**Kick-off memo: 1/30 rock crawler chassis**

Our customer makes components for hobby models and has its own lines, tooling and spares counter. It sells 1/30 body shells and wants a chassis to go under them: a radio-controlled rock crawler with four-wheel drive and a brushless motor, ready to run. Buyers are adults who drive slowly over stones indoors and in the garden. They expect to repair the car at home with hand tools. We plan 20,000 a year. This is a middle-priced product, so cost matters, but not ahead of how well it climbs.

**Fixed by the shells**
- Wheelbase 102 mm, tyres 34 mm across.
- A shell weighs up to 35 g. It hinges at the front in two coaxial 1.4 mm holes that face outward, 39.2 mm apart over their end faces.
- Room: 155 mm long, 85 mm wide with the wheels straight, 75 mm high with all wiring.

**Performance**
- At most 130 g with battery, without shell.
- 7.4 V supply, 0.4 hours of mixed driving on one charge.
- Top speed between 0.3 and 0.5 m/s, with fine control at a creep.
- Climbs a 45° slope with the shell on, and stands still on it with the throttle released.
- With one wheel on a 20 mm stone, the other three stay on the ground and keep driving.
- At least 15 mm under the belly at ride height.
- Each front wheel steers at least 25° both ways.
- Working lights, two in front and two behind.

**Abuse and surroundings**
- Falls off rocks are normal. Take five times the full weight on any one wheel.
- Wheels will jam between stones at full throttle. That must not break the drive.
- Dust, grit and damp stones; no driving through water.

Parts that wear or break should be sold singly, so prefer pieces that serve in several places. Processes and suppliers are open.

The designer's answer:

**What 165 g asks for**

At the limits, car and shell weigh 165 g, or 1.62 N. A 45° slope takes 1.62 × sin 45° × 17 mm = 19 mN m at the wheels, all four together. A fall puts 5 × 1.62 = 8.1 N on one wheel. The hardest case for the drive is a jam, when everything the motor gives can end in one wheel.

I use solid axles without differentials. A differential would send the drive to whichever wheel has lifted. The price is some tyre scrub in turns.

**Worms keep the axles small**

A 3,500 rpm/V motor turns at 25,900 rpm on 7.4 V. Divided by 106, that gives 245 rpm and 0.44 m/s on 34 mm tyres.

Part of the reduction belongs in the axles, so that the driveshafts carry less torque. A 4:1 bevel pair of module 0.4 needs a 48-tooth ring, 19.4 mm over its teeth. With a 1 mm wall it leaves 6 mm under the axle. A four-start worm over a 16-tooth wheel gives the same 4:1 with a wheel only 7.8 mm across, and the case clears the floor by 10.4 mm. At a 24° lead angle and friction of 0.1, the pair is about 77 % efficient.

The wheel is phosphor bronze. In a jam the output shaft's 60 mN m becomes 60 × 4 × 0.77 = 185 mN m in one axle, which is 53 N at the teeth and 53 / (2.8 × 0.4 × 0.33) = 143 MPa at a tooth's root. Acetal yields at about half that. The teeth have no throat, so the wheel's place along its shaft does not matter. They touch at a point until they bed in, which makes the wheel a wearing part.

**A motor across a narrow frame**

At full lock the front tyres swing in to about 17 mm from the centre line. The frame sides therefore stand only 23 mm apart inside, and 26.2 mm over their 1.6 mm plates.

The remaining 26.5:1 must fit there. With the motor lengthwise, two equal spur pairs would need wheels of 62 teeth, 25.6 mm over the tips, which is more than the 23 mm inside the frame. With the motor across the car, the gears lie flat along the left side. A 12-tooth brass pinion drives 55 teeth, and 18 drive 26. A third worm set, the same as those in the axles, then turns the drive lengthwise.

The output is rated at 30 mN m, with 60 mN m at the controller's 1.6 A limit. The slope needs 19 / (4 × 0.77) = 6 mN m there. Without motor and spur losses 1.6 A would give 9.55 / 3.5 × 1.6 × 26.5 × 0.77 = 89 mN m, so the limit must be trimmed to 60 on the built drive. There is no slipping clutch. The current limit caps the motor's torque, but not the swing of its rotor when a wheel stops dead. At 25,900 rpm the 6.2 g can, 7 mm from its axis, moves at 19 m/s and holds 0.0062 × 19² / 2 = 1.1 J. At 60 mN m the output would have to turn on by 1.1 / 0.06 = 18 rad to absorb that, so a slipping clutch set just above the current limit must go into the gear train before release, and that costs width. Between the spur and its pinion it would have to slip a little above 60 / (4 × 0.77) × 18 / 26 = 13.5 mN m. Its friction faces, its spring and the room for them have still to be worked out.

**Driveshafts that bend and slide**

The spans between joint centres are 36.5 mm behind and 22.7 mm in front. A square slider in a sleeve takes up the change in length. The slider is glass-filled nylon and the sleeve acetal, so unlike plastics rub. The 2.2 mm square sees 60 / (0.208 × 2.2³) = 27 MPa in torsion.

Each moulded joint is a slotted ball that swings 20° and stays closed round its slot. Only the steering joints need 35°. They have open forks, and these are steel.

**Axles that follow the stones**

Four parallel links would let an axle wander sideways. Here the lower links spread from the middle of the skid plate and the upper ones close in from the frame sides, so no side rod is needed. The rear lower links are arched for clearance. All eight are acetal and snap over 2.6 mm steel balls.

The shocks run from 20.6 to 28.3 mm. That 7.7 mm of stroke, over feet 29 mm apart, lets each axle roll about 15°. A 20 mm stone across the 63 mm track asks for 18.5° of twist, or 9.3° an axle. At 0.08 N/mm the springs then shift about 0.1 N from one wheel to the other, out of the 0.29 N that each carries on average without a shell.

A fall on one wheel loads the near shock with 8.1 × 46 / 29 = 13 N. At the front it also tips the knuckle: 8.1 N × 9 mm over dog points 8.1 mm apart is 9 N on each, or 6.5 MPa in the plastic.

**Steering that ignores the springs**

With the servo on the chassis, every movement of the axle would also pull on the steering link. I put it on the axle and accept a slack loop in its lead. An 8.4 mm horn swings 45° each way and works an 11.8 mm arm: asin(8.4 × sin 45° / 11.8) = 30°. The tie rod's balls stand outboard of the kingpins, so the inner wheel turns a little further than the outer.

If the car's whole weight acts as a fore-and-aft push 9 mm from a kingpin, it needs 15 mN m. The servo's lasting 20 mN m becomes 28 at the arm, and its stalled 60 becomes 84.

**Small mouldings instead of a tub**

A one-piece tub would need slides for every cross hole, and one broken tower would scrap it. Two flat frame sides, a skid plate, two bridges, two lamp carriers and a battery tray screw together instead, and pegs locate the cross members. At 20,000 a year moulds pay for all of these:
- Glass-filled nylon carries load; plain nylon makes the carriers, tray, rims and moulded shock parts.
- Walls are drafted, and cross holes are gathered so that one slide can core several.
- Shafts, worms and crosses are turned from bar; the front inner shafts are headed first.
- Worm wheels are turned, broached and hobbed.

Motor, servo, receiver, battery, 18 shielded bearings, 28 ball studs, pins and M1.4 screws are bought.

**Power and leads**

A 160 mAh two-cell pack lies across the frame under a strap. The controller hangs on the right side from two of the skid's screws. Its three motor leads loop over the motor and set the overall height. Leads soldered right through would make a buyer replace motor and controller together, so each has a 2 mm bullet plug. The servo and headlamp leads cross the gearbox through a guide that holds them off the turning can.

**Assembly and repair**

The gearbox is built first and screwed to the skid from below. Both axles slide onto their driveshafts, and the links snap on. Then come the left side, cross members, right side, lamps, shocks, battery, motor, controller, the plugs between these two, receiver and wheels.

The 5.8 mm pinion passes through the 6.3 mm hole in the motor plate, so a motor comes out with the gearbox shut, once its leads are unplugged and the controller is unscrewed. If the new one turns backwards, any two of its plugs are swapped over. Two screws on the free left side open the gears.

**Verdict on each target**

- Wheelbase 102 mm, tyres 34 mm, shell hinge 39.2 mm, 7.4 V, four lights: met.
- Size: met. 138 of 155 mm long, 75.8 of 85 mm over the axle ends, about 65 of 75 mm high over the leads, or 70 mm with the shocks fully open.
- Mass: to be weighed. 110 g is budgeted and the parts add up to nearer 119 g, which leaves 11 g for the clutch, which the model still lacks.
- Speed: met at 7.4 V, 0.44 m/s unloaded within 0.3 to 0.5. A full pack's 8.4 V gives 0.49, so the controller must cap a fast motor. Fine control at a creep is to be tested, as the motor has no position sensor; if it stutters, it needs one.
- Run time: to be tested. 0.16 Ah / 0.4 h allows an average of 0.4 A.
- 45° climb: torque met nearly five times over; grip to be tested. Below a friction of tan 45° = 1 the tyres need softer rubber.
- Standing on the slope: to be tested. Worms of 24° can be driven backwards and the motor has no brake, so its own friction and cogging must hold some 0.1 mN m. Failing that, the controller must hold the rotor with a standing current.
- 20 mm stone: met by geometry; traction to be tested.
- Belly: met, 17.8 mm against 15 with the springs part pressed, and more at rest.
- Steering: met, about 29° on the outer wheel against 25°.
- Falls: not fully shown. 6.5 MPa at the dog points is little for filled nylon, which bears about 100. A sideways blow and the bending of tubes, studs and towers have still to be worked out, then tested.
- Jams: not met without the clutch. The gears bear the torque at the current limit, as hard-drawn phosphor bronze yields above 300 MPa against the worm wheel's 143; the blow from the spinning rotor is to be tested with the clutch in.
- Dust: shielded bearings and close joints; to be tested. Nothing is waterproof, and the controller board still needs a coating against damp.
- Home repair: met in part. Shocks are welded, and tyres and lamps glued, so each of these is replaced as a unit. The motor unplugs from the controller and can be sold without it. May tyres be sold on their rims, shocks whole and lamps as a wired set?
- Shared pieces: met in part. One worm set serves three places and one hub four, but the links come in four shapes.
- Cost: not costed.
- Ready to run: not yet. Transmitter and charger have still to be chosen.

The trade-offs I accept:
- The lower kingpin heads hang 8.1 mm above the floor, close to the wheels.
- The switch leaves a few microamperes flowing, so the battery is unplugged for storage.

Open until release:
- Peaks of 2.1 A slightly exceed the battery plug's 2 A. It takes a larger plug or a lower current limit.
- There is no fuse beyond the pack's own protection board, which must be specified to trip below the leads' 5 A.

design.py (build123d, millimetres) builds the pieces and their assembly, and ends with product, the parts list, where each made piece names the folder of its shop programs. Its other words: bodies: what moves as one, the first standing still; joins: how the copies of a body hold; joints: a tree, each at 0 in the pose drawn; stops: copies that meet at the end of a range; loops: pins that close a linkage; couples: gears, screws, belts and cables; rolls: how it runs on the floor; springs: their two ends; cables: drawn only; order: each copy with the way it comes from, and how far; show: about six seconds of the product at work; along: threaded on before the wire is fixed; yearly: how many are made in a year; spec: the ratings, loads, sizes and flows of such a product; drives: what moves each axis; tools: tool points with their payload. Part 1 of 3:

FILE: design.py
import math
from functools import cache

from build123d import *


# ---- Stance. The front is +x, the right side -y.
WHEELBASE, TRACK = 102, 63
TYRE_R, TYRE_W = 17, 12
RAKE = 2.7
SIDES = (-1, 1)  # right, left
DRAFT = 1
NYLON, FILLED, ACETAL, CASE_PLASTIC = "PA6", "PA6-GF30", "acetal (POM)", "PC-ABS V0"
STEEL, ALLOY, BRASS, BRONZE = "steel C45", "alloy steel 42CrMo4", "brass C360", "phosphor bronze"

# ---- Hardware
SCREW_D, SCREW_PITCH, HEAD_D, HEAD_H = 1.4, 0.3, 2.5, 1.1  # M1.4, forming its thread in plastics
SHORT, MIDDLE, LONG, FOOT_SCREW_L = 4, 6, 8, 5  # screw lengths
PILOT, CLEAR, HEAD_ROOM, ENGAGED = 1.1, 1.6, HEAD_D + 0.2, 2 * SCREW_D
PEG_D, FRAME_PEG_D, PEG_L = 1.0, 1.6, 1.4
FRAME_PEG_HOLE = FRAME_PEG_D + 0.1
PIN_D, PIN_L, PIN_SINK = 1, 6, 1.5  # the holes that a pin must find are countersunk
PIN_SEAT, PIN_CLIP = 1.1, 0.96  # seat and throat of a clip for the free ends of an ISO 8750 coiled pin
SMALL_BEARING, LARGE_BEARING = (2, 5, 2), (3, 6, 2)  # bore, outside, width
BEARING_W = 2
BALL_D, SOCKET_D, SOCKET_MOUTH, STUD_REACH, STUD_THREAD = 2.6, 2.65, 2.45, 2.2, ENGAGED  # the mouth stretches 6% over its ball
SCREW_HOLE = ENGAGED + 0.5
EYE_D, EYE_T, LINK_D, REAR_LINK_ARCH = 4, 1.4, 2.8, (24, 5)
ROD_END_D, ROD_END_FLOOR, ROD_END_L, DRAG_ROD_L = 2.8, 3.4, 7.4, 22

# ---- Worm set, the same in both axles and the transfer case
MODULE, BACKLASH = 0.4, 0.05
WORM_STARTS, WHEEL_TEETH, LEAD_ANGLE, WORM_LEAD = 4, 16, 24, 5.5
WORM_D, WORM_L, WORM_RISE = 3.9, 5.5, 5.5  # pitch diameter, threaded length, centre distance
WORM_SEAT, WORM_BOSS, WORM_PIN, WORM_END = 3.3, 6.1, 7.6, 8.7  # from the worm's middle
WORM_TIP, WORM_ROOT, WORM_COLLAR, WORM_SHOULDER = WORM_D / 2 + MODULE, WORM_D / 2 - 1.25 * MODULE, 1.35, WORM_SEAT - 0.1
WORM_FLANK = math.tan(math.radians(20)) / math.cos(math.radians(LEAD_ANGLE))
WHEEL_FACE, WHEEL_HUB, WHEEL_HUB_R, WHEEL_SINK, WHEEL_SEAT, CASE_HALF = 2.8, 4.4, 2.1, 3.5, 2.25, 5.1
SHAFT_D, SHAFT_FLAT, JOURNAL_D = 3, 1.1, 2
MOULDED_BORE, PINION_BORE = JOURNAL_D + 0.05, JOURNAL_D - 0.02  # slipped on, pressed on
SHAFT_R, JOURNAL_R, LEAD_IN_CHAMFER = SHAFT_D / 2 - 0.005, JOURNAL_D / 2 - 0.005, 0.3  # they slide into their bearings
FLAT_HEIGHT, FLAT_FROM = SHAFT_FLAT - 0.02, -WHEEL_HUB / 2 - 0.2
CASE_MOUTH, WORM_MOUTH = 2.3, 2  # radii of the openings behind the bearings
DRUM_R, BARREL_R, BOSS_R = 5.2, 3.9, 3.45  # outside of a worm case
CASE_SCREWS = [(4.8, WORM_RISE), (-4.1, -4.95)]  # the other diagonal has pegs
CASE_HOLES = [(s * y, z) for y, z in CASE_SCREWS for s in SIDES]
COVER_FLANGE, HOUSING_FLANGE = SHORT - ENGAGED, 3

# ---- Universal joints and driveshafts
CUP_D, CUP_BORE, CUP_LIP, CUP_FLOOR, CUP_BACK, CUP_PIN = 6, 4.4, 1.3, 2.4, 5, 3.7  # from the joint's centre
YOKE_D, YOKE_SLOT, YOKE_SWING, CROSS_D, CROSS_L = 4.2, 1.2, 35, 2, 3
YOKE_BORE, PIN_BORE, CROSS_CHAMFER = CROSS_D + 0.1, PIN_D + 0.1, 0.15
DRIVE_SWING, STEM_R, STEM_FROM = 20, 1.6, 2  # the driveshafts' moulded yokes are closed balls
SPLINE, SLIDER_L, SLEEVE_D, SLEEVE_BORE_L = 2.2, 14, 4.5, 9.5
REAR_SLEEVE_L, FRONT_SLEEVE_L = 29, 16
OUTPUT_SHOULDER = 5.3
INPUT_JOINT, OUTPUT_JOINT = WORM_PIN + CUP_PIN, OUTPUT_SHOULDER + CUP_BACK

# ---- Axles: x toward the middle of the vehicle, y along the axle
WHEEL_OFFSET = 9
KINGPIN_Y = TRACK / 2 - WHEEL_OFFSET
STUB_BEARINGS, HUB_AT, HUB_PIN, THREAD_FROM, STUB_END = (3.6, 6.2), 8.6, 9.2, 11.2, 15.4  # outward from the kingpin
AXLE_THREAD, AXLE_PITCH, THREAD_RUN_OUT = 1.6, 0.35, 0.8
HUB_AF, HUB_L, HUB_BOSS, HUB_SLOT = 6, 2.8, 0.3, 1.2
TUBE_R, TUBE_BORE = 2.7, 3.4
KNUCKLE_R, YOKE_GAP, YOKE_HEIGHT, YOKE_BACK = 4.7, 4.8, 7.8, 4.3
TIE_ARM, DRAG_ARM, ARM_T = 8.6, 11.8, ENGAGED
TIE_OUTSET = 1.3  # the tie rod's balls stand outboard of the kingpins, so that the inner wheel turns further
LOWER_BALL, SHOCK_BALL = (10, 13.5, -2), (5.2, 14.5, -2)
REAR_UPPER_BALL, FRONT_UPPER_BALL = (1.5, 5.1, 10.4), (4.9, 8.1, 7.6)
SERVO_SIZE, SERVO_Z, SERVO_FRONT, SERVO_EAR, SERVO_HOLES, SERVO_OUTPUT = (17, 16, 8), 14.2, -8, -2.5, 9.6, -4
HORN_BACK, HORN_T, HORN_ARM, HORN_HUB, HORN_SEAT, HORN_SPLINE = -10, ENGAGED, 8.4, 8.6, 3, 2
HORN_SET = -19  # slant at straight ahead, for the same lock to both sides

# ---- Wheels: z outward from the tyre's middle
RIM_R, BEAD_R, BEAD_Z, RIM_LIP, RIM_BACK, RIM_FACE, NUT_SEAT = 9.1, 8.2, 4.6, 5.6, -5.1, 4.1, 3.7
OPENINGS, OPENING_TURN, TREAD_PITCHES = 8, -6, 32

# ---- Shocks: down from the upper eye
CAP_D, CAP_FLOOR, CAP_END = 4.4, 3.4, 6.6
BODY_D, BODY_L, BODY_BORE_L = 3.2, 11, 9
ROD_D, ROD_L, PISTON_D, PISTON_H, ROD_GUIDE = 1, 15, 1.6, 0.8, 1.2
RING_CORD, RING_GROOVE = 0.5, (1.88, 0.65)  # a greased O-ring, squeezed 12%, drags on the rod and cushions its way out
FOOT_SEAT, FOOT_TOP, FOOT_ROD = 3.6, 4.9, 2.2  # up from the lower eye
SPRING_D, SPRING_WIRE, SPRING_FREE, REAR_COILS, FRONT_COILS = 4, 0.3, 18.4, 20, 18  # 0.08 and 0.09 N/mm; they still press with the shock open
SHOCK_SHUT = CAP_FLOOR + ROD_L + FOOT_ROD
SHOCK_OPEN = SHOCK_SHUT + BODY_BORE_L - RING_CORD - PISTON_H

# ---- Frame, in the chassis' coordinates (x, z)
FRAME_Y, FRAME_T, TOWER_T, FRONT_TOWER_T, LUG_T = 11.5, 1.6, ENGAGED, 1.8, ENGAGED  # the front towers are flat, which keeps the shocks from the steered tyres
FRAME_SEAT = FRAME_Y + SHORT - ENGAGED  # where the sunk heads bear
REAR_TOP, FRONT_TOP, TAIL_TOP = 43.2, 45.2, 41.5
FRAME_OUTLINE = [(-68.5, 36.2, 0.8), (-35.5, 36.2, 6), (-21.6, 30), (-9, 24.3), (-3.5, 22, 3), (16, 22, 3), (21, 24.2), (26.5, 27.8), (40, 40.7, 5), (61.2, 40.7, 0.6),
                 (61.2, FRONT_TOP, 0.6), (37, FRONT_TOP), (26.9, 32.9, 6), (16.5, 26.9, 3), (-2.5, 26.9, 3), (-20, 36.2), (-31, 41.2), (-36, REAR_TOP), (-53, REAR_TOP),
                 (-57, TAIL_TOP), (-60, TAIL_TOP), (-60.5, 39.8), (-68.5, 39.8, 0.8)]
TOWER_PITCH = 3
REAR_SHOCK_TOP, FRONT_SHOCK_TOP = (-39.7, 38.4), (41.5, 42.3)
TOWER_HOLES = ([(REAR_SHOCK_TOP[0] + k * TOWER_PITCH, REAR_SHOCK_TOP[1]) for k in range(-5, 2)] + [(REAR_SHOCK_TOP[0] + (k + 0.5) * TOWER_PITCH, 40.4) for k in range(-3, 1)]
               + [(FRONT_SHOCK_TOP[0] + k * 3.4, FRONT_SHOCK_TOP[1] - 0.3 * abs(k)) for k in (-1, 0, 1)])
SKID_SCREWS = [(-2.5, 25.1), (9.2, 25.1)]
TAIL_FIX, REAR_BRIDGE_FIX = [(-61.8, 38), (-66, 38)], [(-50.2, 40.4), (-45.7, 41.9)]  # a screw and a peg each
TRAY_FIX, FRONT_BRIDGE_FIX, NOSE_FIX = [(-25, 35), (-18.6, 33.7)], [(48.6, 43.4), (38.4, 44)], [(59, 43.1), (54, 43.4)]
SKID_Z, SKID_T, SKID_LUG_Y = 21, 1, STUD_THREAD + 0.1
# The lower links spread from the skid's middle and the upper ones close in from the frame sides: their triangles hold each axle sideways
REAR_LOWER, FRONT_LOWER = SKID_PIVOTS = [(-7, 23.9), (18.5, 23.8)]
REAR_UPPER, FRONT_UPPER = FRAME_PIVOTS = [(-9.5, 28.8), (21, 27.4)]
HINGE_AT, HINGE_Y, HORN_Y = (39.6, 49.2), 19.6, 12.6
CARRIER_PLATE, HORN_ROOM, LAMP_BORE = 2, 0.9, 3.04
PANEL_BLEND, FRONT_DIMPLE_X, REAR_DIMPLE_X = 0.45, 57, -64.2
HEADLAMP, TAIL_LAMP = (62.2, 23, FRONT_TOP), (-66.8, 23, 43.8)  # seats of the lamps' flanges
TRAY_Z, BATTERY_X, BATTERY_SIZE, BATTERY_PLAY = 37.3, -12.9, (15, 30, 10), 0.15
TRAY_FINGER, FINGER_LIP = (-10.4, -6), 1.6  # from and to along x; the battery is lifted over a lip and drawn out to the left
RECEIVER_AT, RECEIVER_LEAN, RECEIVER_SIZE, TAPE_T = (-21.4, -1, TRAY_Z), 6, (7.5, 21, 23), 0.5
PLUG_PITCH, PLUG_Z, PLUG_SIZE = 2.54, 18, (12, 2.5, 7.8)
LED_LEGS, LED_PITCH = 0.8, 2.54
SHRINK_D, SHRINK_BORE, SHRINK_L = 1.6, 1.3, 11  # a sleeve over the soldered joint on each leg of a lamp
HEAD_SLEEVES, TAIL_SLEEVES = ((59.2, 22.7, 45.4), (49.4, 17.8, 47.2)), ((-63.8, 22.7, 43.9), (-54, 17.8, 45))  # from and toward, between the pair on the left side

# ---- Gearbox: 12:55, 18:26, then a worm set
PINION_TEETH, SPUR_TEETH, STEP_TEETH, TRANSFER_TEETH, PINION_SHIFT = 12, 55, 18, 26, 0.3
OUTPUT_AT = (6.4, 28.6)
SPUR_ANGLE, MOTOR_ANGLE = 72.5, -5  # from the worm to the spur, and from there to the motor
PLATE_Y, PLATE_T = 5.5, 1
SPUR_Y, SPUR_W, STEP_Y, TRANSFER_Y, TRANSFER_W, PINION_Y, PINION_W = 11.6, 2.6, 6.7, 8.7, 2.5, 11, 3.2
COVER_RIM_Y, COVER_Y, COVER_WALL, COVER_RADII = 10.3, 16.2, 0.95, (12.8, 7.4, 6.9)  # round the spur, the motor and the worm
TUB_R, SPIGOT_D, SPIGOT_H, COVER_EAR_R, COVER_EAR_T = 8.5, 2.7, 0.6, 2.2, 3
GUIDE_R, GUIDE_ANGLE, GUIDE_FLOOR = 11.6, 42, 1.6  # of the cover's front screw, from the motor; the leads pass behind its boss
GATE_R, GATE_DIMPLE = 3.2, (1.6, 0.3)  # where the moulded gears are gated on their hubs
MOTOR_D, MOTOR_L, MOTOR_EAR_R, MOTOR_EAR_T, MOTOR_EAR_ANGLES, MOTOR_PILOT = 15.5, 21, 9.2, 1.6, (10, 100), 6.2
DOWEL_Y, DOWEL_L = 1.5, 14
FOOT_SCREWS = [(OUTPUT_AT[0] + s * 3.8, 6.1) for s in SIDES]  # x, y
FOOT_R, FOOT_H, FOOT_DOWEL_D, FOOT_DOWEL_H = 2.3, 4.7, 3, 1  # the gear case's feet stand on two hollow dowels of the skid
FOOT_RECESS = (FOOT_DOWEL_D + 0.05, FOOT_DOWEL_H + 0.1)

# ---- Speed controller
ESC_BACK, ESC_SEAM, ESC_FACE, ESC_WALL, BOARD_T = -16.5, -22, -27, 1.1, 1
ESC_REAR, ESC_FRONT, ESC_NOSE, ESC_BOTTOM, ESC_STEP, ESC_TOP = -20.3, 13.2, 25.3, 29.2, 33.1, 50.9
ESC_SCREWS = [(-11.7, 48.4), (11.1, 48.4), (21.2, 31.1)]
BOARD_OUTLINE = [(-18.9, 30.6, 0.6), (11.8, 30.6, 0.6), (11.8, 46.2, 0.6), (9, 46.2, 0.6), (9, 49.5, 0.6), (-8.4, 49.5, 0.6), (-8.4, 46.2, 0.6), (-18.9, 46.2, 0.6)]
BOARD_RESTS = [(-18.7, 30.8), (11.6, 30.8), (-18.7, 46), (11.6, 46)]
ESC_MOUNT_SEAT, ESC_RIB_TOP, ESC_BUFFERS = -FRAME_Y - LONG + ENGAGED, 42, [(-17.5, 32), (23.4, 30.6)]
SWITCH_AT, SWITCH_TRAVEL = (1, 47.9), 2
PHASE_WIRE, POWER_WIRE, SIGNAL_WIRE = 1.7, 1.5, 1
PHASE_Z, POWER_Z, SIGNAL_Z = (40.9, 37.9, 34.9), (33.6, 43), 38.3  # where the leads leave the case
NOTCH_DEPTH = PHASE_WIRE + 0.4
MOTOR_PLUG_D, MOTOR_PLUG_BORE, MOTOR_PLUG_L = 2.9, 2.2, 12  # one in each of the motor's leads
MOTOR_PLUGS_FROM, MOTOR_PLUG_WAY = [(19.9, -19.1, 55.3), (24.1, -17.9, 53.2), (28.3, -16.7, 51.1)], (-5, 5, 7)  # side by side above the motor, 0.9 apart
FRONT_PADS, REAR_PADS, SIGNAL_PITCH = 9.9, -17, 1.27
SIGNAL_PADS = [(x, SIGNAL_Z + k * SIGNAL_PITCH) for k, x in ((-1, -17.6), (0, -15.2), (1, -17.6))]  # throttle, plus, minus


def polar(radius, angle, centre=(0, 0)):
    return (centre[0] + radius * math.cos(math.radians(angle)), centre[1] + radius * math.sin(math.radians(angle)))


WORM_AT = (OUTPUT_AT[0], OUTPUT_AT[1] + WORM_RISE)
SPUR_AT = polar(MODULE * (STEP_TEETH + TRANSFER_TEETH) / 2, SPUR_ANGLE, WORM_AT)
MOTOR_AT = polar(MODULE * (PINION_TEETH + SPUR_TEETH) / 2, MOTOR_ANGLE, SPUR_AT)
MOTOR_SCREWS = [polar(MOTOR_EAR_R, a, MOTOR_AT) for a in MOTOR_EAR_ANGLES]
COVER_SCREWS = [polar(GUIDE_R, GUIDE_ANGLE, MOTOR_AT), (-2.5, 33.3)]
PLATE_SCREWS = [polar(6, a, SPUR_AT) for a in (100, 200, 305)]
WORM_RATIO = WHEEL_TEETH / WORM_STARTS
RATIO = SPUR_TEETH / PINION_TEETH * TRANSFER_TEETH / STEP_TEETH * WORM_RATIO**2  # 106 : 1

# ---- Places of the large groups
REAR = Pos(-WHEELBASE / 2, 0, TYRE_R)
FRONT = Pos(WHEELBASE / 2, 0, TYRE_R) * Rot(0, 0, 180)
CHASSIS = REAR * Rot(0, RAKE, 0) * REAR.inverse()
TRANSFER = Pos(OUTPUT_AT[0], 0, OUTPUT_AT[1]) * Rot(0, 0, 90)  # a worm case's axes in the chassis
HORN = FRONT * Pos(HORN_BACK, SERVO_OUTPUT, SERVO_Z) * Rot(HORN_SET, 0, 0)
KNUCKLES = [FRONT * Rot(turn, 0, 0) * Pos(0, KINGPIN_Y, 0) for turn in (0, 180)]  # right, left


def point(place, *xyz):
    return (place * Pos(*xyz)).position


def way(place, *xyz):
    return point(place, *xyz) - place.position


def chassis_ball(pivot, y):
    return point(CHASSIS, pivot[0], y, pivot[1])


def axle_ball(axle, ball, s):
    return point(axle, ball[0], s * ball[1] * way(axle, 0, 1, 0).Y, ball[2])


# Both ends of each link, shock and driveshaft; right first, then left
ENDS = {
    "rear lower": [(chassis_ball(REAR_LOWER, s * (SKID_LUG_Y + STUD_REACH)), axle_ball(REAR, LOWER_BALL, s)) for s in SIDES],
    "rear upper": [(chassis_ball(REAR_UPPER, s * (FRAME_Y - STUD_REACH)), axle_ball(REAR, REAR_UPPER_BALL, s)) for s in SIDES],
    "front lower": [(chassis_ball(FRONT_LOWER, s * (SKID_LUG_Y + STUD_REACH)), axle_ball(FRONT, LOWER_BALL, s)) for s in SIDES],
    "front upper": [(chassis_ball(FRONT_UPPER, s * (FRAME_Y - STUD_REACH)), axle_ball(FRONT, FRONT_UPPER_BALL, s)) for s in SIDES],
    "rear shock": [(chassis_ball(REAR_SHOCK_TOP, s * (FRAME_Y + TOWER_T + STUD_REACH)), axle_ball(REAR, SHOCK_BALL, s)) for s in SIDES],
    "front shock": [(chassis_ball(FRONT_SHOCK_TOP, s * (FRAME_Y + FRONT_TOWER_T + STUD_REACH)), axle_ball(FRONT, SHOCK_BALL, s)) for s in SIDES],
    "rear drive": [(point(CHASSIS * TRANSFER, 0, OUTPUT_JOINT, 0), point(REAR, INPUT_JOINT, 0, WORM_RISE))],
    "front drive": [(point(CHASSIS * TRANSFER, 0, -OUTPUT_JOINT, 0), point(FRONT, INPUT_JOINT, 0, WORM_RISE))],
    "tie": [tuple(point(k, -TIE_ARM, TIE_OUTSET, s * (ARM_T / 2 + STUD_REACH)) for k, s in zip(KNUCKLES, SIDES))],
    "drag": [(point(HORN, -HORN_T - STUD_REACH, 0, -HORN_ARM), point(KNUCKLES[0], -DRAG_ARM, 0, ARM_T / 2 + STUD_REACH))],
}
SPAN = {name: (ends[0][1] - ends[0][0]).length for name, ends in ENDS.items()}


# ---------------------------------------------------------------- Sketches and features that several pieces use
def side(y):
    """A sketch plane at y with x and z as its axes; it extrudes toward -y."""
    return Plane.XZ.offset(-y)


def outline(*corners):
    """A polygon; a third number rounds its corner."""
    with BuildSketch() as sketch:
        Polygon(*[c[:2] for c in corners], align=None)
        for x, y, *radius in corners:
            if radius:
                fillet(sketch.vertices().sort_by_distance((x, y, 0))[0], radius[0])
    return sketch.sketch


def mirrored(*corners):
    """The corners of an outline that is symmetric about its first axis, from those of one half."""
    return [*corners, *[(x, -y, *r) for x, y, *r in reversed(corners) if y]]


def web_normals(circles):
    """The direction in which the band's straight run from each circle to the next one faces."""
    return [math.degrees(math.atan2(b[1] - a[1], b[0] - a[0]) - math.acos((a[2] - b[2]) / math.dist(a[:2], b[:2]))) for a, b in zip(circles, circles[1:] + circles[:1])]


def web(*circles):
    """The band round circles (x, y, radius), which are listed anticlockwise."""
    pairs, normals = list(zip(circles, circles[1:] + circles[:1])), web_normals(circles)
    with BuildSketch() as sketch:
        with BuildLine():
            for (a, b), angle, after in zip(pairs, normals, normals[1:] + normals[:1]):
                Line(polar(a[2], angle, a), polar(b[2], angle, b))
                CenterArc(b[:2], b[2], angle, (after - angle) % 360)
        make_face()
    return sketch.sketch


def circles(places, diameter):
    with BuildSketch() as sketch:
        with Locations(*places):
            Circle(diameter / 2)
    return sketch.sketch


def gear_outline(teeth, shift=0, helix=0):
    """Involute teeth of 20 degrees; the first points along +x."""
    slope, stretch = math.tan(math.radians(20)), 1 / math.cos(math.radians(helix))
    pitch, pressure = MODULE * stretch * teeth / 2, math.atan(slope * stretch)
    base, tip, root = pitch * math.cos(pressure), pitch + MODULE * (1 + shift), pitch - MODULE * (1.25 - shift)

    def half(r):
        roll = math.acos(min(base / r, 1))
        return math.degrees((math.pi / 2 + 2 * shift * slope) / teeth - BACKLASH / 2 / pitch + math.tan(pressure) - pressure - math.tan(roll) + roll)

    start = max(base, root)
    radii, step = (start, (start + tip) / 2, tip), 360 / teeth
    with BuildLine() as tooth:
        for s in SIDES:
            ThreePointArc(*[polar(r, s * half(r)) for r in radii])
            if root < base:
                Line(polar(root, s * half(base)), polar(base, s * half(base)))
        CenterArc((0, 0), tip, -half(tip), 2 * half(tip))
        CenterArc((0, 0), root, half(start), step - 2 * half(start))
    with BuildSketch() as sketch:
        make_face([edge.rotate(Axis.Z, k * step) for k in range(teeth) for edge in tooth.edges()])
    return sketch.sketch


def star(teeth, outer, inner):
    return outline(*[polar(inner if k % 2 else outer, k * 180 / teeth) for k in range(2 * teeth)])


def block(x0, x1, y0, y1, radius=0.4):
    return outline((x0, y0, radius), (x1, y0, radius), (x1, y1, radius), (x0, y1, radius))


def bar(x0, x1, y0, y1, c=0.25):
    """A rectangle with broken corners."""
    return outline((x0 + c, y0), (x1 - c, y0), (x1, y0 + c), (x1, y1 - c), (x1 - c, y1), (x0 + c, y1), (x0, y1 - c), (x0, y0 + c))


def drafted(plane, sketch, amount, taper=DRAFT):
    """An extrusion that narrows away from its sketch plane."""
    with BuildPart() as body:
        extrude(sketch, amount=amount)
        draft([f for f in body.faces() if abs(f.normal_at().Z) < 0.5], Plane.XY, math.copysign(taper, amount))
    return plane * body.part


def across(sketch, half=30, mode=Mode.SUBTRACT):
    """Extrudes an (x, z) sketch to both sides of y = 0."""
    extrude(side(half) * sketch, amount=2 * half, mode=mode)


def sink_mouths(axis, length, diameter):
    """Countersinks of 90 degrees at both ends of a hole that is so long about the axis' origin, and square to x."""
    r = diameter / 2
    for s in SIDES:
        revolve(Plane(axis.position, axis.direction * s, (1, 0, 0)) * outline((length / 2 - r, 0), (length / 2 + 0.1, r + 0.1), (length / 2 + 0.1, 0)), axis, mode=Mode.SUBTRACT)


def fixing_holes(fixing):
    screw, peg = fixing
    return circles([screw], PILOT) + circles([peg], FRAME_PEG_HOLE)


def add_lugs(fixing, top, bottom, apart=False):
    """A cross member's lugs between the frame sides, with holes for a screw and a peg; apart gives each hole a lug of its own."""
    xs = sorted(x for x, z in fixing)
    with BuildPart() as lug:
        for x0, x1 in zip(xs, xs) if apart else [xs]:
            add(drafted(Plane.XY.offset(top), bar(x0 - 1.5, x1 + 1.5, FRAME_Y - LUG_T, FRAME_Y + 1), bottom - top))
        split(bisect_by=side(FRAME_Y))
        across(fixing_holes(fixing))
    add([lug.part, lug.part.mirror(Plane.XZ)])


# ---------------------------------------------------------------- Wheels
@cache
def make_rim():
    with BuildPart() as rim:
        with BuildSketch(Plane.XZ):
            add(outline((0.85, HUB_AT + HUB_L - WHEEL_OFFSET), (3, HUB_AT + HUB_L - WHEEL_OFFSET), (3, RIM_FACE - 1.2), (7.2, RIM_FACE - 1.2), (7.3, RIM_BACK), (BEAD_R - 0.1, RIM_BACK), (BEAD_R, BEAD_Z),
                        (RIM_R, BEAD_Z), (RIM_R - 0.02, RIM_LIP - 0.3), (RIM_R - 0.3, RIM_LIP), (8.1, RIM_LIP, 0.5), (7.2, RIM_FACE), (3.4, RIM_FACE), (2.5, NUT_SEAT), (0.85, NUT_SEAT)))
        revolve(axis=Axis.Z)
        with BuildSketch(Plane.XY.offset(RIM_FACE - 1.2)):  # socket for the hexagon hub
            Circle(4.3)
            Circle(2.8, mode=Mode.SUBTRACT)
        extrude(amount=-2.8)
        with BuildSketch(Plane.XY.offset(HUB_AT + HUB_L - WHEEL_OFFSET)):
            RegularPolygon(HUB_AF / 2 + 0.05, 6, major_radius=False)
        extrude(amount=-HUB_L, mode=Mode.SUBTRACT)
        with BuildSketch():
            with PolarLocations(0, OPENINGS, OPENING_TURN):
                add(outline(*mirrored((4, 0, 0.6), (6.35, 1.7, 0.3), (6.6, 0, 3))))
        extrude(amount=RIM_LIP, mode=Mode.SUBTRACT)
    return rim.part


@cache
def make_tyre():
    bead = BEAD_R + 0.03
    with BuildPart() as tread:  # one pitch
        for s in SIDES:  # shoulder lugs run down the sidewalls, half a pitch apart
            with BuildSketch(Plane.XY.offset(s * 3)):
                add(outline(*[polar(r, a + s * 90 / TREAD_PITCHES) for r, a in ((12.6, 3.8), (14.6, -3.1), (17.6, -3.4), (17.6, 3.4), (14.9, 4.1), (12.6, 11.4))]))
            extrude(amount=s * 4)
        with BuildSketch(Plane.YZ.offset(TYRE_R - 1.4)):  # three rows of blocks between them
            for turn in (0, 180):
                add(outline((0.1, 1.1), (1.5, 0.8), (2.5, 1.4), (2.2, 2.6), (0.9, 2.3), (-0.2, 2.6)), rotation=turn)
            add(outline((-1.3, -0.6), (0.2, -0.4), (1, -0.7), (1.3, 0.6), (-0.2, 0.4), (-1, 0.7)))
        extrude(amount=2)
        with BuildSketch(Plane.XZ):
            add(outline(*mirrored((11, 0), (12.3, 5.2), (13, TYRE_W / 2), (16.4, TYRE_W / 2, 1.5), (TYRE_R, 2.7), (TYRE_R, 0))))
        revolve(axis=Axis.Z, mode=Mode.INTERSECT)
        with BuildSketch(Plane.XZ):
            add(outline(*mirrored((10, 0), (10, 4.9), (14.2, 4.9), (15.3, 3.5), (15.4, 0))))
        revolve(axis=Axis.Z, mode=Mode.SUBTRACT)
    with BuildPart() as tyre:
        with BuildSketch(Plane.XZ):
            rib = [(12.3, 5.6), (12.1, 5.8), (11.8, 5.8), (11.6, 5.55)]  # round the sidewall, under the lugs
            add(outline(*mirrored((16, 0), (15.9, 3.8), (15.3, 5), (14.2, 5.6), *rib, (9.4, 5), (RIM_R + 0.1, BEAD_Z - 0.03), (bead, BEAD_Z - 0.03), (bead, 3.3), (9.6, 3.5), (11.8, 4.2), (13.2, 4.2), (14.6, 2.7), (14.6, 0))))
        revolve(axis=Axis.Z)
        with PolarLocations(0, TREAD_PITCHES):
            add(tread.part)
    return tyre.part


@cache
def make_hub():
    with BuildPart() as hub:
        with BuildSketch():
            RegularPolygon(HUB_AF / 2, 6, major_radius=False)
        extrude(amount=HUB_L)
        extrude(circles([(0, 0)], JOURNAL_D + 0.9), amount=-HUB_BOSS)  # bears on the bearing's inner ring alone
        Hole(MOULDED_BORE / 2)
        Box(2 * HUB_AF, HUB_SLOT, 2 * (HUB_PIN + PIN_D / 2 - HUB_AT), mode=Mode.SUBTRACT)  # slot for the drive pin
    return hub.part


# ---------------------------------------------------------------- Gears
def worm_half_thread(radius):
    return WORM_LEAD / WORM_STARTS / 4 - BACKLASH / 2 - (radius - WORM_D / 2) * WORM_FLANK


@cache
def make_worm():
    tip, root, half = WORM_TIP, WORM_ROOT, lambda radius: worm_half_thread(radius) * 360 / WORM_LEAD
    step, radii = 360 / WORM_STARTS, [root + (tip - root) * k / 4 for k in range(5)]
    r, c, end = JOURNAL_R, LEAD_IN_CHAMFER, WORM_SEAT + BEARING_W
    with BuildSketch(Plane.XY.offset(-WORM_L / 2)) as section:
        with BuildLine():
            for k in range(WORM_STARTS):
                crest = (k + 0.5) * step
                for s in SIDES:
                    Spline(*[polar(radius, crest + s * half(radius)) for radius in radii])
                CenterArc((0, 0), tip, crest - half(tip), 2 * half(tip))
                CenterArc((0, 0), root, crest + half(root), step - 2 * half(root))
        make_face()
    with BuildPart() as worm:
        add(Solid.extrude_linear_with_rotation(section.sketch.face(), (0, 0, -WORM_L / 2), (0, 0, WORM_L), 360 * WORM_L / WORM_LEAD))
        with BuildSketch(Plane.XZ):
            for s, length in ((-1, end), (1, WORM_END)):  # collar and journal
                add(outline(*[(x, s * z) for x, z in ((0, WORM_L / 2), (WORM_COLLAR, WORM_L / 2), (WORM_COLLAR, WORM_SHOULDER), (r, WORM_SHOULDER), (r, length - c), (r - c, length), (0, length))][::s]))
        revolve(axis=Axis.Z)
        with Locations((0, 0, WORM_PIN)):
            Cylinder(PIN_D / 2, SHAFT_D, rotation=(0, 90, 0), mode=Mode.SUBTRACT)
    return worm.part


@cache
def make_worm_wheel():
    # Bronze, hobbed without a throat, so that its place along the shaft does not matter; the greased worm beds itself in
    twist = math.degrees(WHEEL_FACE * math.sin(math.radians(LEAD_ANGLE)) / (MODULE * WHEEL_TEETH / 2))
    teeth = Pos(0, 0, -WHEEL_FACE / 2) * Rot(0, 0, -twist / 2) * gear_outline(WHEEL_TEETH, helix=LEAD_ANGLE)
    with BuildPart() as wheel:
        add(Solid.extrude_linear_with_rotation(teeth.face(), (0, 0, -WHEEL_FACE / 2), (0, 0, WHEEL_FACE), twist))
        Cylinder(WHEEL_HUB_R, WHEEL_HUB)
        with BuildSketch():  # D bore
            Circle(SHAFT_D / 2)
            split(bisect_by=Plane.YZ.offset(SHAFT_FLAT), keep=Keep.BOTTOM)
        extrude(amount=WHEEL_HUB, both=True, mode=Mode.SUBTRACT)
        sink_mouths(Axis.Z, WHEEL_HUB, WHEEL_SINK)  # they centre the wheel as its shaft comes through
    return wheel.part


@cache
def make_pinion():
    with BuildPart() as pinion:
        extrude(gear_outline(PINION_TEETH, PINION_SHIFT), amount=PINION_W)
        Hole(PINION_BORE / 2)
    return pinion.part


def cut_gate_dimple(face):
    """The gate's stub stays below the gear's face."""
    extrude(Plane.XY.offset(face) * circles([(0, GATE_R)], GATE_DIMPLE[0]), amount=-GATE_DIMPLE[1], mode=Mode.SUBTRACT)


@cache
def make_spur_gear():
    """The spur with the second stage's pinion on its hub; z = 0 is the pinion's free face."""
    step = SPUR_Y - STEP_Y
    with BuildPart() as spur:
        extrude(gear_outline(STEP_TEETH), amount=step)
        extrude(Plane.XY.offset(step) * gear_outline(SPUR_TEETH, -PINION_SHIFT), amount=SPUR_W)
        with BuildSketch() as pockets:
            Circle(9.2)
            Circle(4.4, mode=Mode.SUBTRACT)
            with PolarLocations(0, 4):
                Rectangle(20, 0.9, mode=Mode.SUBTRACT)
                Rectangle(20, 0.9, rotation=45, mode=Mode.SUBTRACT)
        extrude(amount=step + 0.8, mode=Mode.SUBTRACT)
        extrude(Plane.XY.offset(step + SPUR_W) * pockets.sketch, amount=-0.8, mode=Mode.SUBTRACT)
        Hole(JOURNAL_D / 2 + 0.05)
        cut_gate_dimple(step + SPUR_W)
    return spur.part


@cache
def make_transfer_gear():
    """z = 0 is the axis of the worm's cross pin, over which its slotted hub snaps."""
    with BuildPart() as gear:
        extrude(Plane.XY.offset(TRANSFER_Y - WORM_PIN) * gear_outline(TRANSFER_TEETH), amount=TRANSFER_W)
        extrude(Plane.XY.offset(TRANSFER_Y - WORM_PIN) * circles([(0, 0)], CUP_D), amount=WORM_BOSS + 0.2 - TRANSFER_Y)
        Hole(MOULDED_BORE / 2)
        with BuildSketch(Plane.YZ):
            Circle(PIN_SEAT / 2)
            add(outline((-PIN_CLIP / 2, 0), (-PIN_CLIP / 2, -0.5), (-PIN_SINK / 2, -1.5), (PIN_SINK / 2, -1.5), (PIN_CLIP / 2, -0.5), (PIN_CLIP / 2, 0)))
        extrude(amount=CUP_D, both=True, mode=Mode.SUBTRACT)
        cut_gate_dimple(TRANSFER_Y + TRANSFER_W - WORM_PIN)
    return gear.part


# ---------------------------------------------------------------- Shafts and universal joints
def slot_roof(swing):
    """Corners (y, z) of the roof under which a joint's pin swings so far each way."""
    half, ridge = YOKE_D / 2 + 0.5, YOKE_SLOT / 2 / math.cos(math.radians(swing))
    eaves = ridge + half * math.tan(math.radians(swing))
    return [(half, eaves), (0, ridge), (-half, eaves)]


def fork_slot():
    """A steering joint's slot, open toward -z."""
    roof = slot_roof(YOKE_SWING)
    return outline(*roof, (roof[-1][0], -YOKE_D), (roof[0][0], -YOKE_D))


def ball_slot():
    """A driveshaft joint's slot, which flares to both sides and leaves the ball closed."""
    roof = slot_roof(DRIVE_SWING)
    return outline(*roof, *[(-y, -z) for y, z in roof])


def add_yoke(slot, *stem):
    """A slotted ball at the origin, bored along x for the cross; the stem's corners (radius, z) start on the ball."""
    with BuildPart() as yoke:
        with BuildSketch(Plane.YZ):
            with BuildLine():
                ThreePointArc((0, -YOKE_D / 2), (YOKE_D / 2, 0), stem[0])
                Polyline(*stem, (0, -YOKE_D / 2))
            make_face()
        revolve(axis=Axis.Z)
        with Locations(*[(s * (CROSS_L / 2 + 1), 0, 0) for s in SIDES]):  # cheeks
            Box(2, YOKE_D, YOKE_D, mode=Mode.SUBTRACT)
        extrude(Plane.YZ * slot, amount=YOKE_SLOT / 2, both=True, mode=Mode.SUBTRACT)
        Cylinder(YOKE_BORE / 2, YOKE_D, rotation=(0, 90, 0), mode=Mode.SUBTRACT)
    add(yoke.part)


def flat_on(z0, z1):
    """Cuts the flat that drives a worm wheel, facing +x."""
    extrude(side(SHAFT_D) * outline((FLAT_HEIGHT, z0), (SHAFT_D, z0), (SHAFT_D, z1), (FLAT_HEIGHT, z1)), amount=2 * SHAFT_D, mode=Mode.SUBTRACT)


def shoulder_at(z):
    """Corners (radius, z) of the step from a shaft's seat down to its journal."""
    return [(SHAFT_R, z - 0.3), (SHAFT_R - 0.15, z), (JOURNAL_R, z)]


def wheel_end(z):
    """Corners (radius, z) from the journal to the thread's tip; z is the kingpin's place."""
    t = AXLE_THREAD / 2
    return [(JOURNAL_R, z + THREAD_FROM - 0.2), (t, z + THREAD_FROM), (t, z + STUB_END - 0.25), (t - 0.25, z + STUB_END), (0, z + STUB_END)]


OUTPUT_TIP = OUTPUT_JOINT - CUP_PIN + 1.1
OUTPUT_END = [*shoulder_at(OUTPUT_SHOULDER), (JOURNAL_R, OUTPUT_TIP - LEAD_IN_CHAMFER), (JOURNAL_R - LEAD_IN_CHAMFER, OUTPUT_TIP), (0, OUTPUT_TIP)]
REAR_SHAFT_END = [*shoulder_at(KINGPIN_Y + STUB_BEARINGS[1] - 0.05), *wheel_end(KINGPIN_Y)]
FRONT_SHAFT_END, FRONT_NECK = KINGPIN_Y - 0.05, [polar(YOKE_D / 2, 48), (1, 2), (1, 4), (SHAFT_R, 5)]
YOKE_RIDGE = min(z for y, z in slot_roof(YOKE_SWING))
MOULDED_NECK = [polar(YOKE_D / 2, DRIVE_SWING), (STEM_R, STEM_FROM)]
STUB_OUTSIDE = [(CUP_D / 2 - 0.2, -CUP_LIP), (CUP_D / 2, 0.2 - CUP_LIP), *[(r, STUB_BEARINGS[0] + z) for r, z in ((CUP_D / 2, -0.5), (CUP_D / 2 - 0.3, -0.2), (1.4, -0.2), (1.4, 0), (JOURNAL_R, 0))], *wheel_end(0)]
CUP_INSIDE = [(MOULDED_BORE / 2, -CUP_BACK), (MOULDED_BORE / 2, -CUP_FLOOR), (CUP_BORE / 2, -CUP_FLOOR), (CUP_BORE / 2 + 0.04, CUP_LIP)]


def through_shaft(end, pin):
    """A shaft that is alike at both ends; its flat runs out on one side."""
    with BuildPart() as shaft:
        revolve(Plane.XZ * outline(*end, *[(x, -z) for x, z in reversed(end)]), Axis.Z)
        flat_on(FLAT_FROM, end[1][1] + 0.5)
        with Locations(*[(0, 0, s * pin) for s in SIDES]):
            Cylinder(PIN_D / 2, SHAFT_D, rotation=(0, 90, 0), mode=Mode.SUBTRACT)
    return shaft.part


@cache
def make_rear_shaft():
    return through_shaft(REAR_SHAFT_END, KINGPIN_Y + HUB_PIN)


@cache
def make_output_shaft():
    return through_shaft(OUTPUT_END, OUTPUT_JOINT - CUP_PIN)


@cache
def make_front_shaft():
    """One of the front axle's two inner shafts; the origin is its joint's centre."""
    end, c = FRONT_SHAFT_END, LEAD_IN_CHAMFER
    with BuildPart() as shaft:
        add_yoke(fork_slot(), *FRONT_NECK, (SHAFT_R, end - c), (SHAFT_R - c, end), (0, end))
        flat_on(end + FLAT_FROM, end + 1)
    return shaft.part


@cache
def make_stub_axle():
    with BuildPart() as stub:
        revolve(Plane.XZ * outline((0, CUP_FLOOR), (CUP_BORE / 2, CUP_FLOOR), (CUP_BORE / 2, -CUP_LIP), *STUB_OUTSIDE), Axis.Z)
        across(circles([(0, 0)], PIN_BORE) + circles([(0, HUB_PIN)], PIN_D))
    return stub.part


@cache
def make_cross():
    """It turns in a fork; the pin that is fast in it turns in a cup."""
    with BuildPart() as cross:
        Cylinder(CROSS_D / 2, CROSS_L, rotation=(0, 90, 0))
        chamfer(cross.edges().filter_by(GeomType.CIRCLE), CROSS_CHAMFER)
        across(circles([(0, 0)], PIN_D))
        sink_mouths(Axis.Y, CROSS_D, PIN_SINK)
    return cross.part


@cache
def make_drive_cup():
    """The origin is its joint's centre; it opens toward +z."""
    r = CUP_D / 2
    with BuildPart() as cup:
        revolve(Plane.XZ * outline((r - 0.2, -CUP_BACK), (r, 0.2 - CUP_BACK), (r + 0.05, CUP_LIP), *reversed(CUP_INSIDE)), Axis.Z)
        across(circles([(0, 0)], PIN_BORE) + circles([(0, -CUP_PIN)], PIN_D))
        sink_mouths(Axis((0, 0, -CUP_PIN), (0, 1, 0)), CUP_D, PIN_SINK)
    return cup.part


def spline_section(width, radius):
    with BuildSketch() as section:
        RectangleRounded(width, width, radius, rotation=45)
    return section.sketch


@cache
def make_drive_slider():
    with BuildPart() as slider:
        add_yoke(ball_slot(), *MOULDED_NECK, (STEM_R, 4.4), (0, 4.4))
        extrude(Plane.XY.offset(4.4) * spline_section(SPLINE, 0.5), amount=SLIDER_L - 4.4)
        chamfer(slider.edges().group_by(Axis.Z)[-1], 0.3)
    return slider.part


def sleeve_bore(length):
    return drafted(Plane.XY.offset(length), spline_section(SPLINE + 0.26, 0.6), -SLEEVE_BORE_L, 0.55)


def drive_sleeve(length):
    start = length - SLEEVE_BORE_L
    with BuildPart() as sleeve:
        add_yoke(ball_slot(), *MOULDED_NECK, (STEM_R, start - 2), (SLEEVE_D / 2, start - 1), (SLEEVE_D / 2, length), (0, length))
        add(sleeve_bore(length), mode=Mode.SUBTRACT)
    return sleeve.part


@cache
def make_rear_sleeve():
    return drive_sleeve(REAR_SLEEVE_L)


@cache
def make_front_sleeve():
    return drive_sleeve(FRONT_SLEEVE_L)


# ---------------------------------------------------------------- Axle housings
def case_outline():
    """The joint face of a worm case, as a (y, z) outline."""
    (uy, uz), (ly, lz) = [(abs(y), z) for y, z in CASE_SCREWS]
    with BuildSketch() as face:
        add(web((uy, uz, 1.65), (0, WORM_RISE, BOSS_R), (-uy, uz, 1.65), (-ly, lz, 1.65), (ly, lz, 1.65)))
        with Locations(*[(s * (CASE_HALF + 1), 0) for s in SIDES]):
            Rectangle(2, 2 * BARREL_R, mode=Mode.SUBTRACT)
    return face.sketch


def add_case_half(flange, boss=WORM_BOSS):
    """The outside of half a worm case; its joint face is x = 0."""
    with BuildPart() as half:
        revolve(outline(*mirrored((0, CASE_HALF), (BARREL_R - 0.4, CASE_HALF - 0.06), (BARREL_R - 0.1, CASE_HALF - 0.4), (BARREL_R - 0.1, 2.8), (DRUM_R - 0.5, 2.7), (DRUM_R - 0.1, 2.3), (DRUM_R - 0.1, 0))), Axis.Y)
        split(bisect_by=Plane.YZ)
        revolve(Pos(0, 0, WORM_RISE) * outline((0, 0), (0, BOSS_R - 0.04), (boss - 0.3, BOSS_R - 0.14), (boss, BOSS_R - 0.45), (boss, 0)), Axis((0, 0, WORM_RISE), (1, 0, 0)))
        extrude(Plane.YZ * case_outline(), amount=flange)
    add(half.part)


def cut_case_room(through):
    """Chambers and bearing seats; the worm's journal passes through the housing's half only."""
    seat, floor = SMALL_BEARING[1] / 2, WORM_SEAT + BEARING_W
    depth = WORM_BOSS + 1 if through else floor + 0.15
    end = [(floor, WORM_MOUTH), (depth, WORM_MOUTH), (depth, 0)]
    revolve(Pos(0, 0, WORM_RISE) * outline((0, 0), (0, 2.68), (WORM_SEAT - 0.2, 2.62), (WORM_SEAT, seat), (floor, seat), *end), Axis((0, 0, WORM_RISE), (1, 0, 0)), mode=Mode.SUBTRACT)
    with BuildPart() as room:
        revolve(outline(*mirrored((0, CASE_HALF), (CASE_MOUTH, CASE_HALF), (CASE_MOUTH, WHEEL_SEAT + BEARING_W), (LARGE_BEARING[1] / 2, WHEEL_SEAT + BEARING_W), (LARGE_BEARING[1] / 2, WHEEL_SEAT - 0.05), (2.6, WHEEL_SEAT - 0.05),
                                  (2.6, 1.68), (4.25, 1.6), (4.25, 0))), Axis.Y)
    add(room.part, mode=Mode.SUBTRACT)


@cache
def make_worm_cover():
    with BuildPart() as cover:
        add_case_half(COVER_FLANGE, WORM_BOSS + 0.2)
        cut_case_room(False)
        extrude(Plane.YZ * circles(CASE_SCREWS, CLEAR), amount=WORM_BOSS, mode=Mode.SUBTRACT)
        extrude(Plane.YZ * circles([(-y, z) for y, z in CASE_SCREWS], PEG_D), amount=-PEG_L)
    return cover.part


def add_axle_side(end, parts):
    """One tube with its link and shock lugs and the given further bodies, and its mirror image."""
    with BuildPart() as tube:
        revolve(outline((0, CASE_HALF - 0.5), (3.4, CASE_HALF - 0.5), (TUBE_R, 11), *end, (0, end[-1][1])), Axis.Y)
        with Locations((0, CASE_HALF + 0.1, 0)):  # room for the cover
            Box(10, 2, 10, align=(Align.MAX, Align.MAX, Align.CENTER), mode=Mode.SUBTRACT)
        for x, y, z in (LOWER_BALL, SHOCK_BALL):
            face = y - STUD_REACH + x * math.tan(math.radians(DRAFT))
            add(drafted(Plane.YZ, bar(face - 3.2, face, z - 1.6, z + 1.6), x + 1.5))
        extrude(Plane.YZ * outline((CASE_HALF - 0.5, 6), (CASE_HALF - 0.5, -4.6), (13, -2), (13, 2)), amount=1.2)  # gusset
        add(parts)
    add([tube.part, tube.part.mirror(Plane.XZ)])


def cut_stud_holes(*balls):
    for x, y, z in balls:
        for s in SIDES:
            extrude(side(s * (y - STUD_REACH + 0.2)) * circles([(x, z)], PILOT), amount=s * (SCREW_HOLE + 0.2), mode=Mode.SUBTRACT)


def tube_bore(end):
    """Corners (radius, y) of a tube's drafted bore."""
    return [(0, CASE_HALF - 0.1), (TUBE_BORE / 2, CASE_HALF - 0.1), (TUBE_BORE / 2 + (end - CASE_HALF) * math.tan(math.radians(0.55)), end)]


def cut_both_tubes(corners):
    for s in SIDES:
        revolve(outline(*[(r, s * y) for r, y in corners]), Axis.Y, mode=Mode.SUBTRACT)


REAR_SEAT = KINGPIN_Y + STUB_BEARINGS[1]
REAR_BORE = [*tube_bore(REAR_SEAT), (SMALL_BEARING[1] / 2, REAR_SEAT), (SMALL_BEARING[1] / 2, REAR_SEAT + BEARING_W - 0.3), (SMALL_BEARING[1] / 2 + 0.2, REAR_SEAT + BEARING_W), (0, REAR_SEAT + BEARING_W)]
FRONT_BORE = [*tube_bore(KINGPIN_Y - YOKE_BACK), (0, KINGPIN_Y - YOKE_BACK)]


@cache
def make_rear_housing():
    x, y, z = REAR_UPPER_BALL
    with BuildPart() as housing:
        add_case_half(HOUSING_FLANGE)
        add_axle_side([(TUBE_R + 0.1, REAR_SEAT - 3), (3.5, REAR_SEAT - 1), (3.5, REAR_SEAT + BEARING_W)], [])
        extrude(Plane.YZ * outline(*[(b, a, *r) for a, b, *r in mirrored((WORM_RISE + 1, 4.2), (z - 1.5, y - STUD_REACH), (z + 1.5, y - STUD_REACH, 0.4))]), amount=HOUSING_FLANGE)  # tower for the upper links
        cut_case_room(True)
        cut_both_tubes(REAR_BORE)
        extrude(Plane.YZ * circles(CASE_HOLES, PILOT), amount=WORM_BOSS, mode=Mode.SUBTRACT)
        cut_stud_holes(LOWER_BALL, SHOCK_BALL, REAR_UPPER_BALL)
    return housing.part


@cache
def make_front_housing():
    x, y, z = FRONT_UPPER_BALL
    back = KINGPIN_Y - YOKE_BACK
    with BuildPart() as extras:
        with BuildSketch():  # steering yoke
            add(outline((-2.8, back - 2, 0.6), (2.8, back - 2, 0.6), (2.8, back), (2, KINGPIN_Y), (-2, KINGPIN_Y), (-2.8, back)))
            with Locations((0, KINGPIN_Y)):
                Circle(2)
        extrude(amount=YOKE_HEIGHT, both=True)
        extrude(Plane.YZ * block(back, KINGPIN_Y + 4, -YOKE_GAP, YOKE_GAP, 0.8), amount=3, both=True, mode=Mode.SUBTRACT)
        extrude(Plane.XY * circles([(0, KINGPIN_Y)], PILOT), amount=YOKE_HEIGHT, both=True, mode=Mode.SUBTRACT)
        with BuildSketch(Plane.YZ.offset(SERVO_EAR)):  # servo post
            add(outline((SERVO_SIZE[1] / 2 + 0.2, 0), (12.4, 0), (SERVO_HOLES + 1.4, SERVO_Z + 1.5, 1), (SERVO_SIZE[1] / 2 + 0.2, SERVO_Z + 1.5, 0.5)))
            with Locations((SERVO_HOLES, SERVO_Z)):
                Circle(PILOT / 2, mode=Mode.SUBTRACT)
        extrude(amount=1.2 - SERVO_EAR)
        extrude(Plane.YZ * outline((3, 0), (9, 0), (9, SERVO_Z - 4.5), (3, z + 0.5)), amount=1.2)
        add(drafted(Plane.YZ, bar(1, y - STUD_REACH + x * math.tan(math.radians(DRAFT)), z - 1.3, z + 1.5), WORM_BOSS))  # lug for an upper link
    with BuildPart() as housing:
        add_case_half(HOUSING_FLANGE)
        add_axle_side([(TUBE_R, back - 1)], extras.part)
        cut_case_room(True)
        cut_both_tubes(FRONT_BORE)
        extrude(Plane.YZ * circles(CASE_HOLES, PILOT), amount=WORM_BOSS, mode=Mode.SUBTRACT)
        cut_stud_holes(LOWER_BALL, SHOCK_BALL, FRONT_UPPER_BALL)
    return housing.part


KNUCKLE_INNER = [(0, -3), (CUP_D / 2 + 0.35, -3), (CUP_D / 2 + 0.28, STUB_BEARINGS[0]), (SMALL_BEARING[1] / 2, STUB_BEARINGS[0]), (SMALL_BEARING[1] / 2, STUB_BEARINGS[0] + BEARING_W), (2.1, STUB_BEARINGS[0] + BEARING_W),
                 (2.1, STUB_BEARINGS[1]), (0, STUB_BEARINGS[1])]
KNUCKLE_OUTER = [(0, STUB_BEARINGS[1]), *[(r, y - KINGPIN_Y) for r, y in REAR_BORE[3:]]]

@cache
def make_knuckle():
    """The origin is on the kingpin; +y is outward, the arm points to -x."""
    with BuildPart() as knuckle:
        revolve(outline((0, 1), (KNUCKLE_R - 0.2, 1), (KNUCKLE_R - 0.2, 4.2), (3.5, 5), (3.5, STUB_BEARINGS[1] + BEARING_W), (0, STUB_BEARINGS[1] + BEARING_W)), Axis.Y)
        add([drafted(Plane.XY, web((0, 0, 1.9), (0, 2, 2.2)), s * KNUCKLE_R) for s in SIDES])  # kingpin bosses
        with BuildSketch():
            add(outline((-3.5, 1.2), (-TIE_ARM + 1, 0, 1), (-DRAG_ARM + 1, -1.4, 1), (-DRAG_ARM - 1.4, -1.4, 1.3), (-DRAG_ARM - 1.4, 1.4, 1.3), (-TIE_ARM - 0.4, TIE_OUTSET + 1.5, 1), (-5.4, 3.3), (-3.5, 4)))
            with Locations((-TIE_ARM, TIE_OUTSET), (-DRAG_ARM, 0)):
                Circle(PILOT / 2, mode=Mode.SUBTRACT)
        extrude(amount=ARM_T / 2, both=True)
        for bore in (KNUCKLE_INNER, KNUCKLE_OUTER):
            revolve(outline(*bore), Axis.Y, mode=Mode.SUBTRACT)
        Hole(PILOT / 2 + 0.05)  # turns on the dog points
    return knuckle.part


@cache
def make_servo_horn():
    """On the servo's spline; it faces -x."""
    with BuildPart() as horn:
        revolve(outline((0, 0), (0, HORN_HUB / 2), (-3.5, HORN_HUB / 2 - 0.15, 1), (-3.5, HEAD_D / 2 + 0.3), (-HORN_SEAT, HEAD_D / 2 + 0.3), (-HORN_SEAT, 0)), Axis.X)
        extrude(Plane.YZ * web((0, 0, 3.2), (0, -HORN_ARM, 1.6)), amount=-HORN_T)
        extrude(Plane.YZ * star(12, 1.62, 1.37), amount=-HORN_SPLINE, mode=Mode.SUBTRACT)
        extrude(Plane.YZ * (circles([(0, 0)], CLEAR) + circles([(0, -HORN_ARM)], PILOT)), amount=-4, mode=Mode.SUBTRACT)
    return horn.part


# ---------------------------------------------------------------- Links; x from ball to ball, y the axis of the eyes
def add_eye(plane):
    """An eye that snaps over a ball stud, with a flat neck along the plane's x."""
    with BuildPart() as eye:
        extrude(web((0, 0, EYE_D / 2), (2.6, 0, 0.85)), amount=EYE_T / 2, both=True)
        Sphere(SOCKET_D / 2, mode=Mode.SUBTRACT)
        Hole(SOCKET_MOUTH / 2)
    add(plane * eye.part)


def link(length, *bends):
    """A round bar through the (x, z) bends between two eyes."""
    corners = [(0, 0), *bends, (length, 0)]
    first, last = (Vector(*corners[1]) - Vector(*corners[0])).normalized(), (Vector(*corners[-2]) - Vector(*corners[-1])).normalized()
    start, end = [(v.X, v.Y) for v in (first * 3.2, Vector(length, 0) + last * 3.2)]
    with BuildPart() as rod:
        with BuildLine(Plane.XZ) as path:
            FilletPolyline(start, *bends, end, radius=12) if bends else Line(start, end)
        with BuildSketch(Plane(origin=path.line @ 0, z_dir=path.line % 0, x_dir=(0, 1, 0))):
            Circle(LINK_D / 2)
        sweep()
        chamfer([e for f in rod.faces().filter_by(GeomType.PLANE) for e in f.edges()], 0.5)
        add_eye(Plane((0, 0, 0), (first.X, 0, first.Y), (0, 1, 0)))
        add_eye(Plane((length, 0, 0), (last.X, 0, last.Y), (0, 1, 0)))
    return rod.part


@cache
def make_rear_lower_link():  # arched for ground clearance
    return link(SPAN["rear lower"], REAR_LINK_ARCH)


@cache
def make_rear_upper_link():
    return link(SPAN["rear upper"])


@cache
def make_front_lower_link():
    return link(SPAN["front lower"])


@cache
def make_front_upper_link():
    return link(SPAN["front upper"])


@cache
def make_rod_end():
    """Two of them on a threaded rod make the drag link."""
    r = ROD_END_D / 2
    with BuildPart() as end:
        revolve(outline((2.5, 0), (2.5, 0.8), (3.2, r), (ROD_END_L, r), (ROD_END_L, 0)), Axis.X)
        add_eye(Plane((0, 0, 0), (1, 0, 0), (0, 1, 0)))
        extrude(Plane.YZ.offset(ROD_END_FLOOR) * circles([(0, 0)], PILOT), amount=ROD_END_L, mode=Mode.SUBTRACT)
    return end.part


@cache
def make_tie_rod():  # flat, bowed ahead of the worm case
    length = SPAN["tie"]
    with BuildPart() as rod:
        across(outline((2.4, -0.8), (7, -0.8, 4), (12, 1.2, 4), (length - 12, 1.2, 4), (length - 7, -0.8, 4), (length - 2.4, -0.8),
                       (length - 2.4, 1), (length - 6.4, 1.6, 4), (length - 11.4, 4, 4), (11.4, 4, 4), (6.4, 1.6, 4), (2.4, 1)), 0.9, Mode.ADD)
        add_eye(Plane((0, 0, 0), (1, 0, 0), (0, 1, 0)))
        add_eye(Plane((length, 0, 0), (-1, 0, 0), (0, 1, 0)))
    return rod.part


# ---------------------------------------------------------------- Shocks; each hangs down along -z
CAP_BORE = [(0, -CAP_FLOOR), (BODY_D / 2 + 0.02, -CAP_FLOOR), (BODY_D / 2 + 0.05, -CAP_END), (0, -CAP_END)]
ROD_PROFILE = [(0, 0), (ROD_D / 2 - 0.15, 0), (ROD_D / 2, 0.25), (ROD_D / 2, ROD_L - PISTON_H), (PISTON_D / 2, ROD_L - PISTON_H), (PISTON_D / 2, ROD_L - 0.15), (PISTON_D / 2 - 0.15, ROD_L), (0, ROD_L)]
FOOT_BORE = [(0, FOOT_ROD), (ROD_D / 2 - 0.03, FOOT_ROD), (ROD_D / 2 - 0.03, FOOT_TOP), (0, FOOT_TOP)]


@cache
def make_shock_cap():
    with BuildPart() as cap:
        revolve(Plane.XZ * outline((0, -2.2), (1.1, -2.2), (CAP_D / 2, -3.1, 0.6), (CAP_D / 2, -CAP_END), (0, -CAP_END)), Axis.Z)
        add_eye(Plane((0, 0, 0), (0, 0, -1), (0, 1, 0)))
        revolve(Plane.XZ * outline(*CAP_BORE), Axis.Z, mode=Mode.SUBTRACT)
    return cap.part


@cache
def make_shock_body():
    diameter, width = RING_GROOVE
    groove = [(diameter / 2, -BODY_BORE_L), (diameter / 2, width - BODY_BORE_L), (0.89, width + 0.15 - BODY_BORE_L)]
    with BuildPart() as body:
        revolve(Plane.XZ * outline((0.98, 0), (BODY_D / 2, 0), (BODY_D / 2 - 0.1, 0.2 - BODY_L), (BODY_D / 2 - 0.3, -BODY_L), (ROD_GUIDE / 2, -BODY_L), (ROD_GUIDE / 2, -BODY_BORE_L), *groove), Axis.Z)
    return body.part


@cache
def make_shock_ring():
    with BuildPart() as ring:
        Torus((ROD_D + RING_GROOVE[0]) / 4, RING_CORD / 2, align=(Align.CENTER, Align.CENTER, Align.MIN))
    return ring.part


@cache
def make_shock_rod():
    """The origin is its tip, which is pressed into the foot."""
    with BuildPart() as rod:
        revolve(Plane.XZ * outline(*ROD_PROFILE), Axis.Z)
    return rod.part


@cache
def make_shock_foot():
    """The origin is the lower eye."""
    with BuildPart() as foot:
        revolve(Plane.XZ * outline((0, 2.1), (1.15, 2.1), (1.3, FOOT_SEAT - 0.8), (CAP_D / 2 - 0.1, FOOT_SEAT - 0.7), (CAP_D / 2 - 0.1, FOOT_SEAT), (1.62, FOOT_SEAT), (1.52, FOOT_TOP), (0, FOOT_TOP)), Axis.Z)
        add_eye(Plane((0, 0, 0), (0, 0, 1), (0, 1, 0)))
        revolve(Plane.XZ * outline(*FOOT_BORE), Axis.Z, mode=Mode.SUBTRACT)
    return foot.part


def spring_length(end):
    return SPAN[f"{end} shock"] - CAP_END - FOOT_SEAT


def coil_spring(length):
    with BuildPart() as spring:
        with BuildSketch():
            Circle(SPRING_D / 2)
            Circle(SPRING_D / 2 - SPRING_WIRE, mode=Mode.SUBTRACT)
        extrude(amount=length)
    return spring.part


@cache
def make_rear_spring():
    return coil_spring(spring_length("rear"))


@cache
def make_front_spring():
    return coil_spring(spring_length("front"))
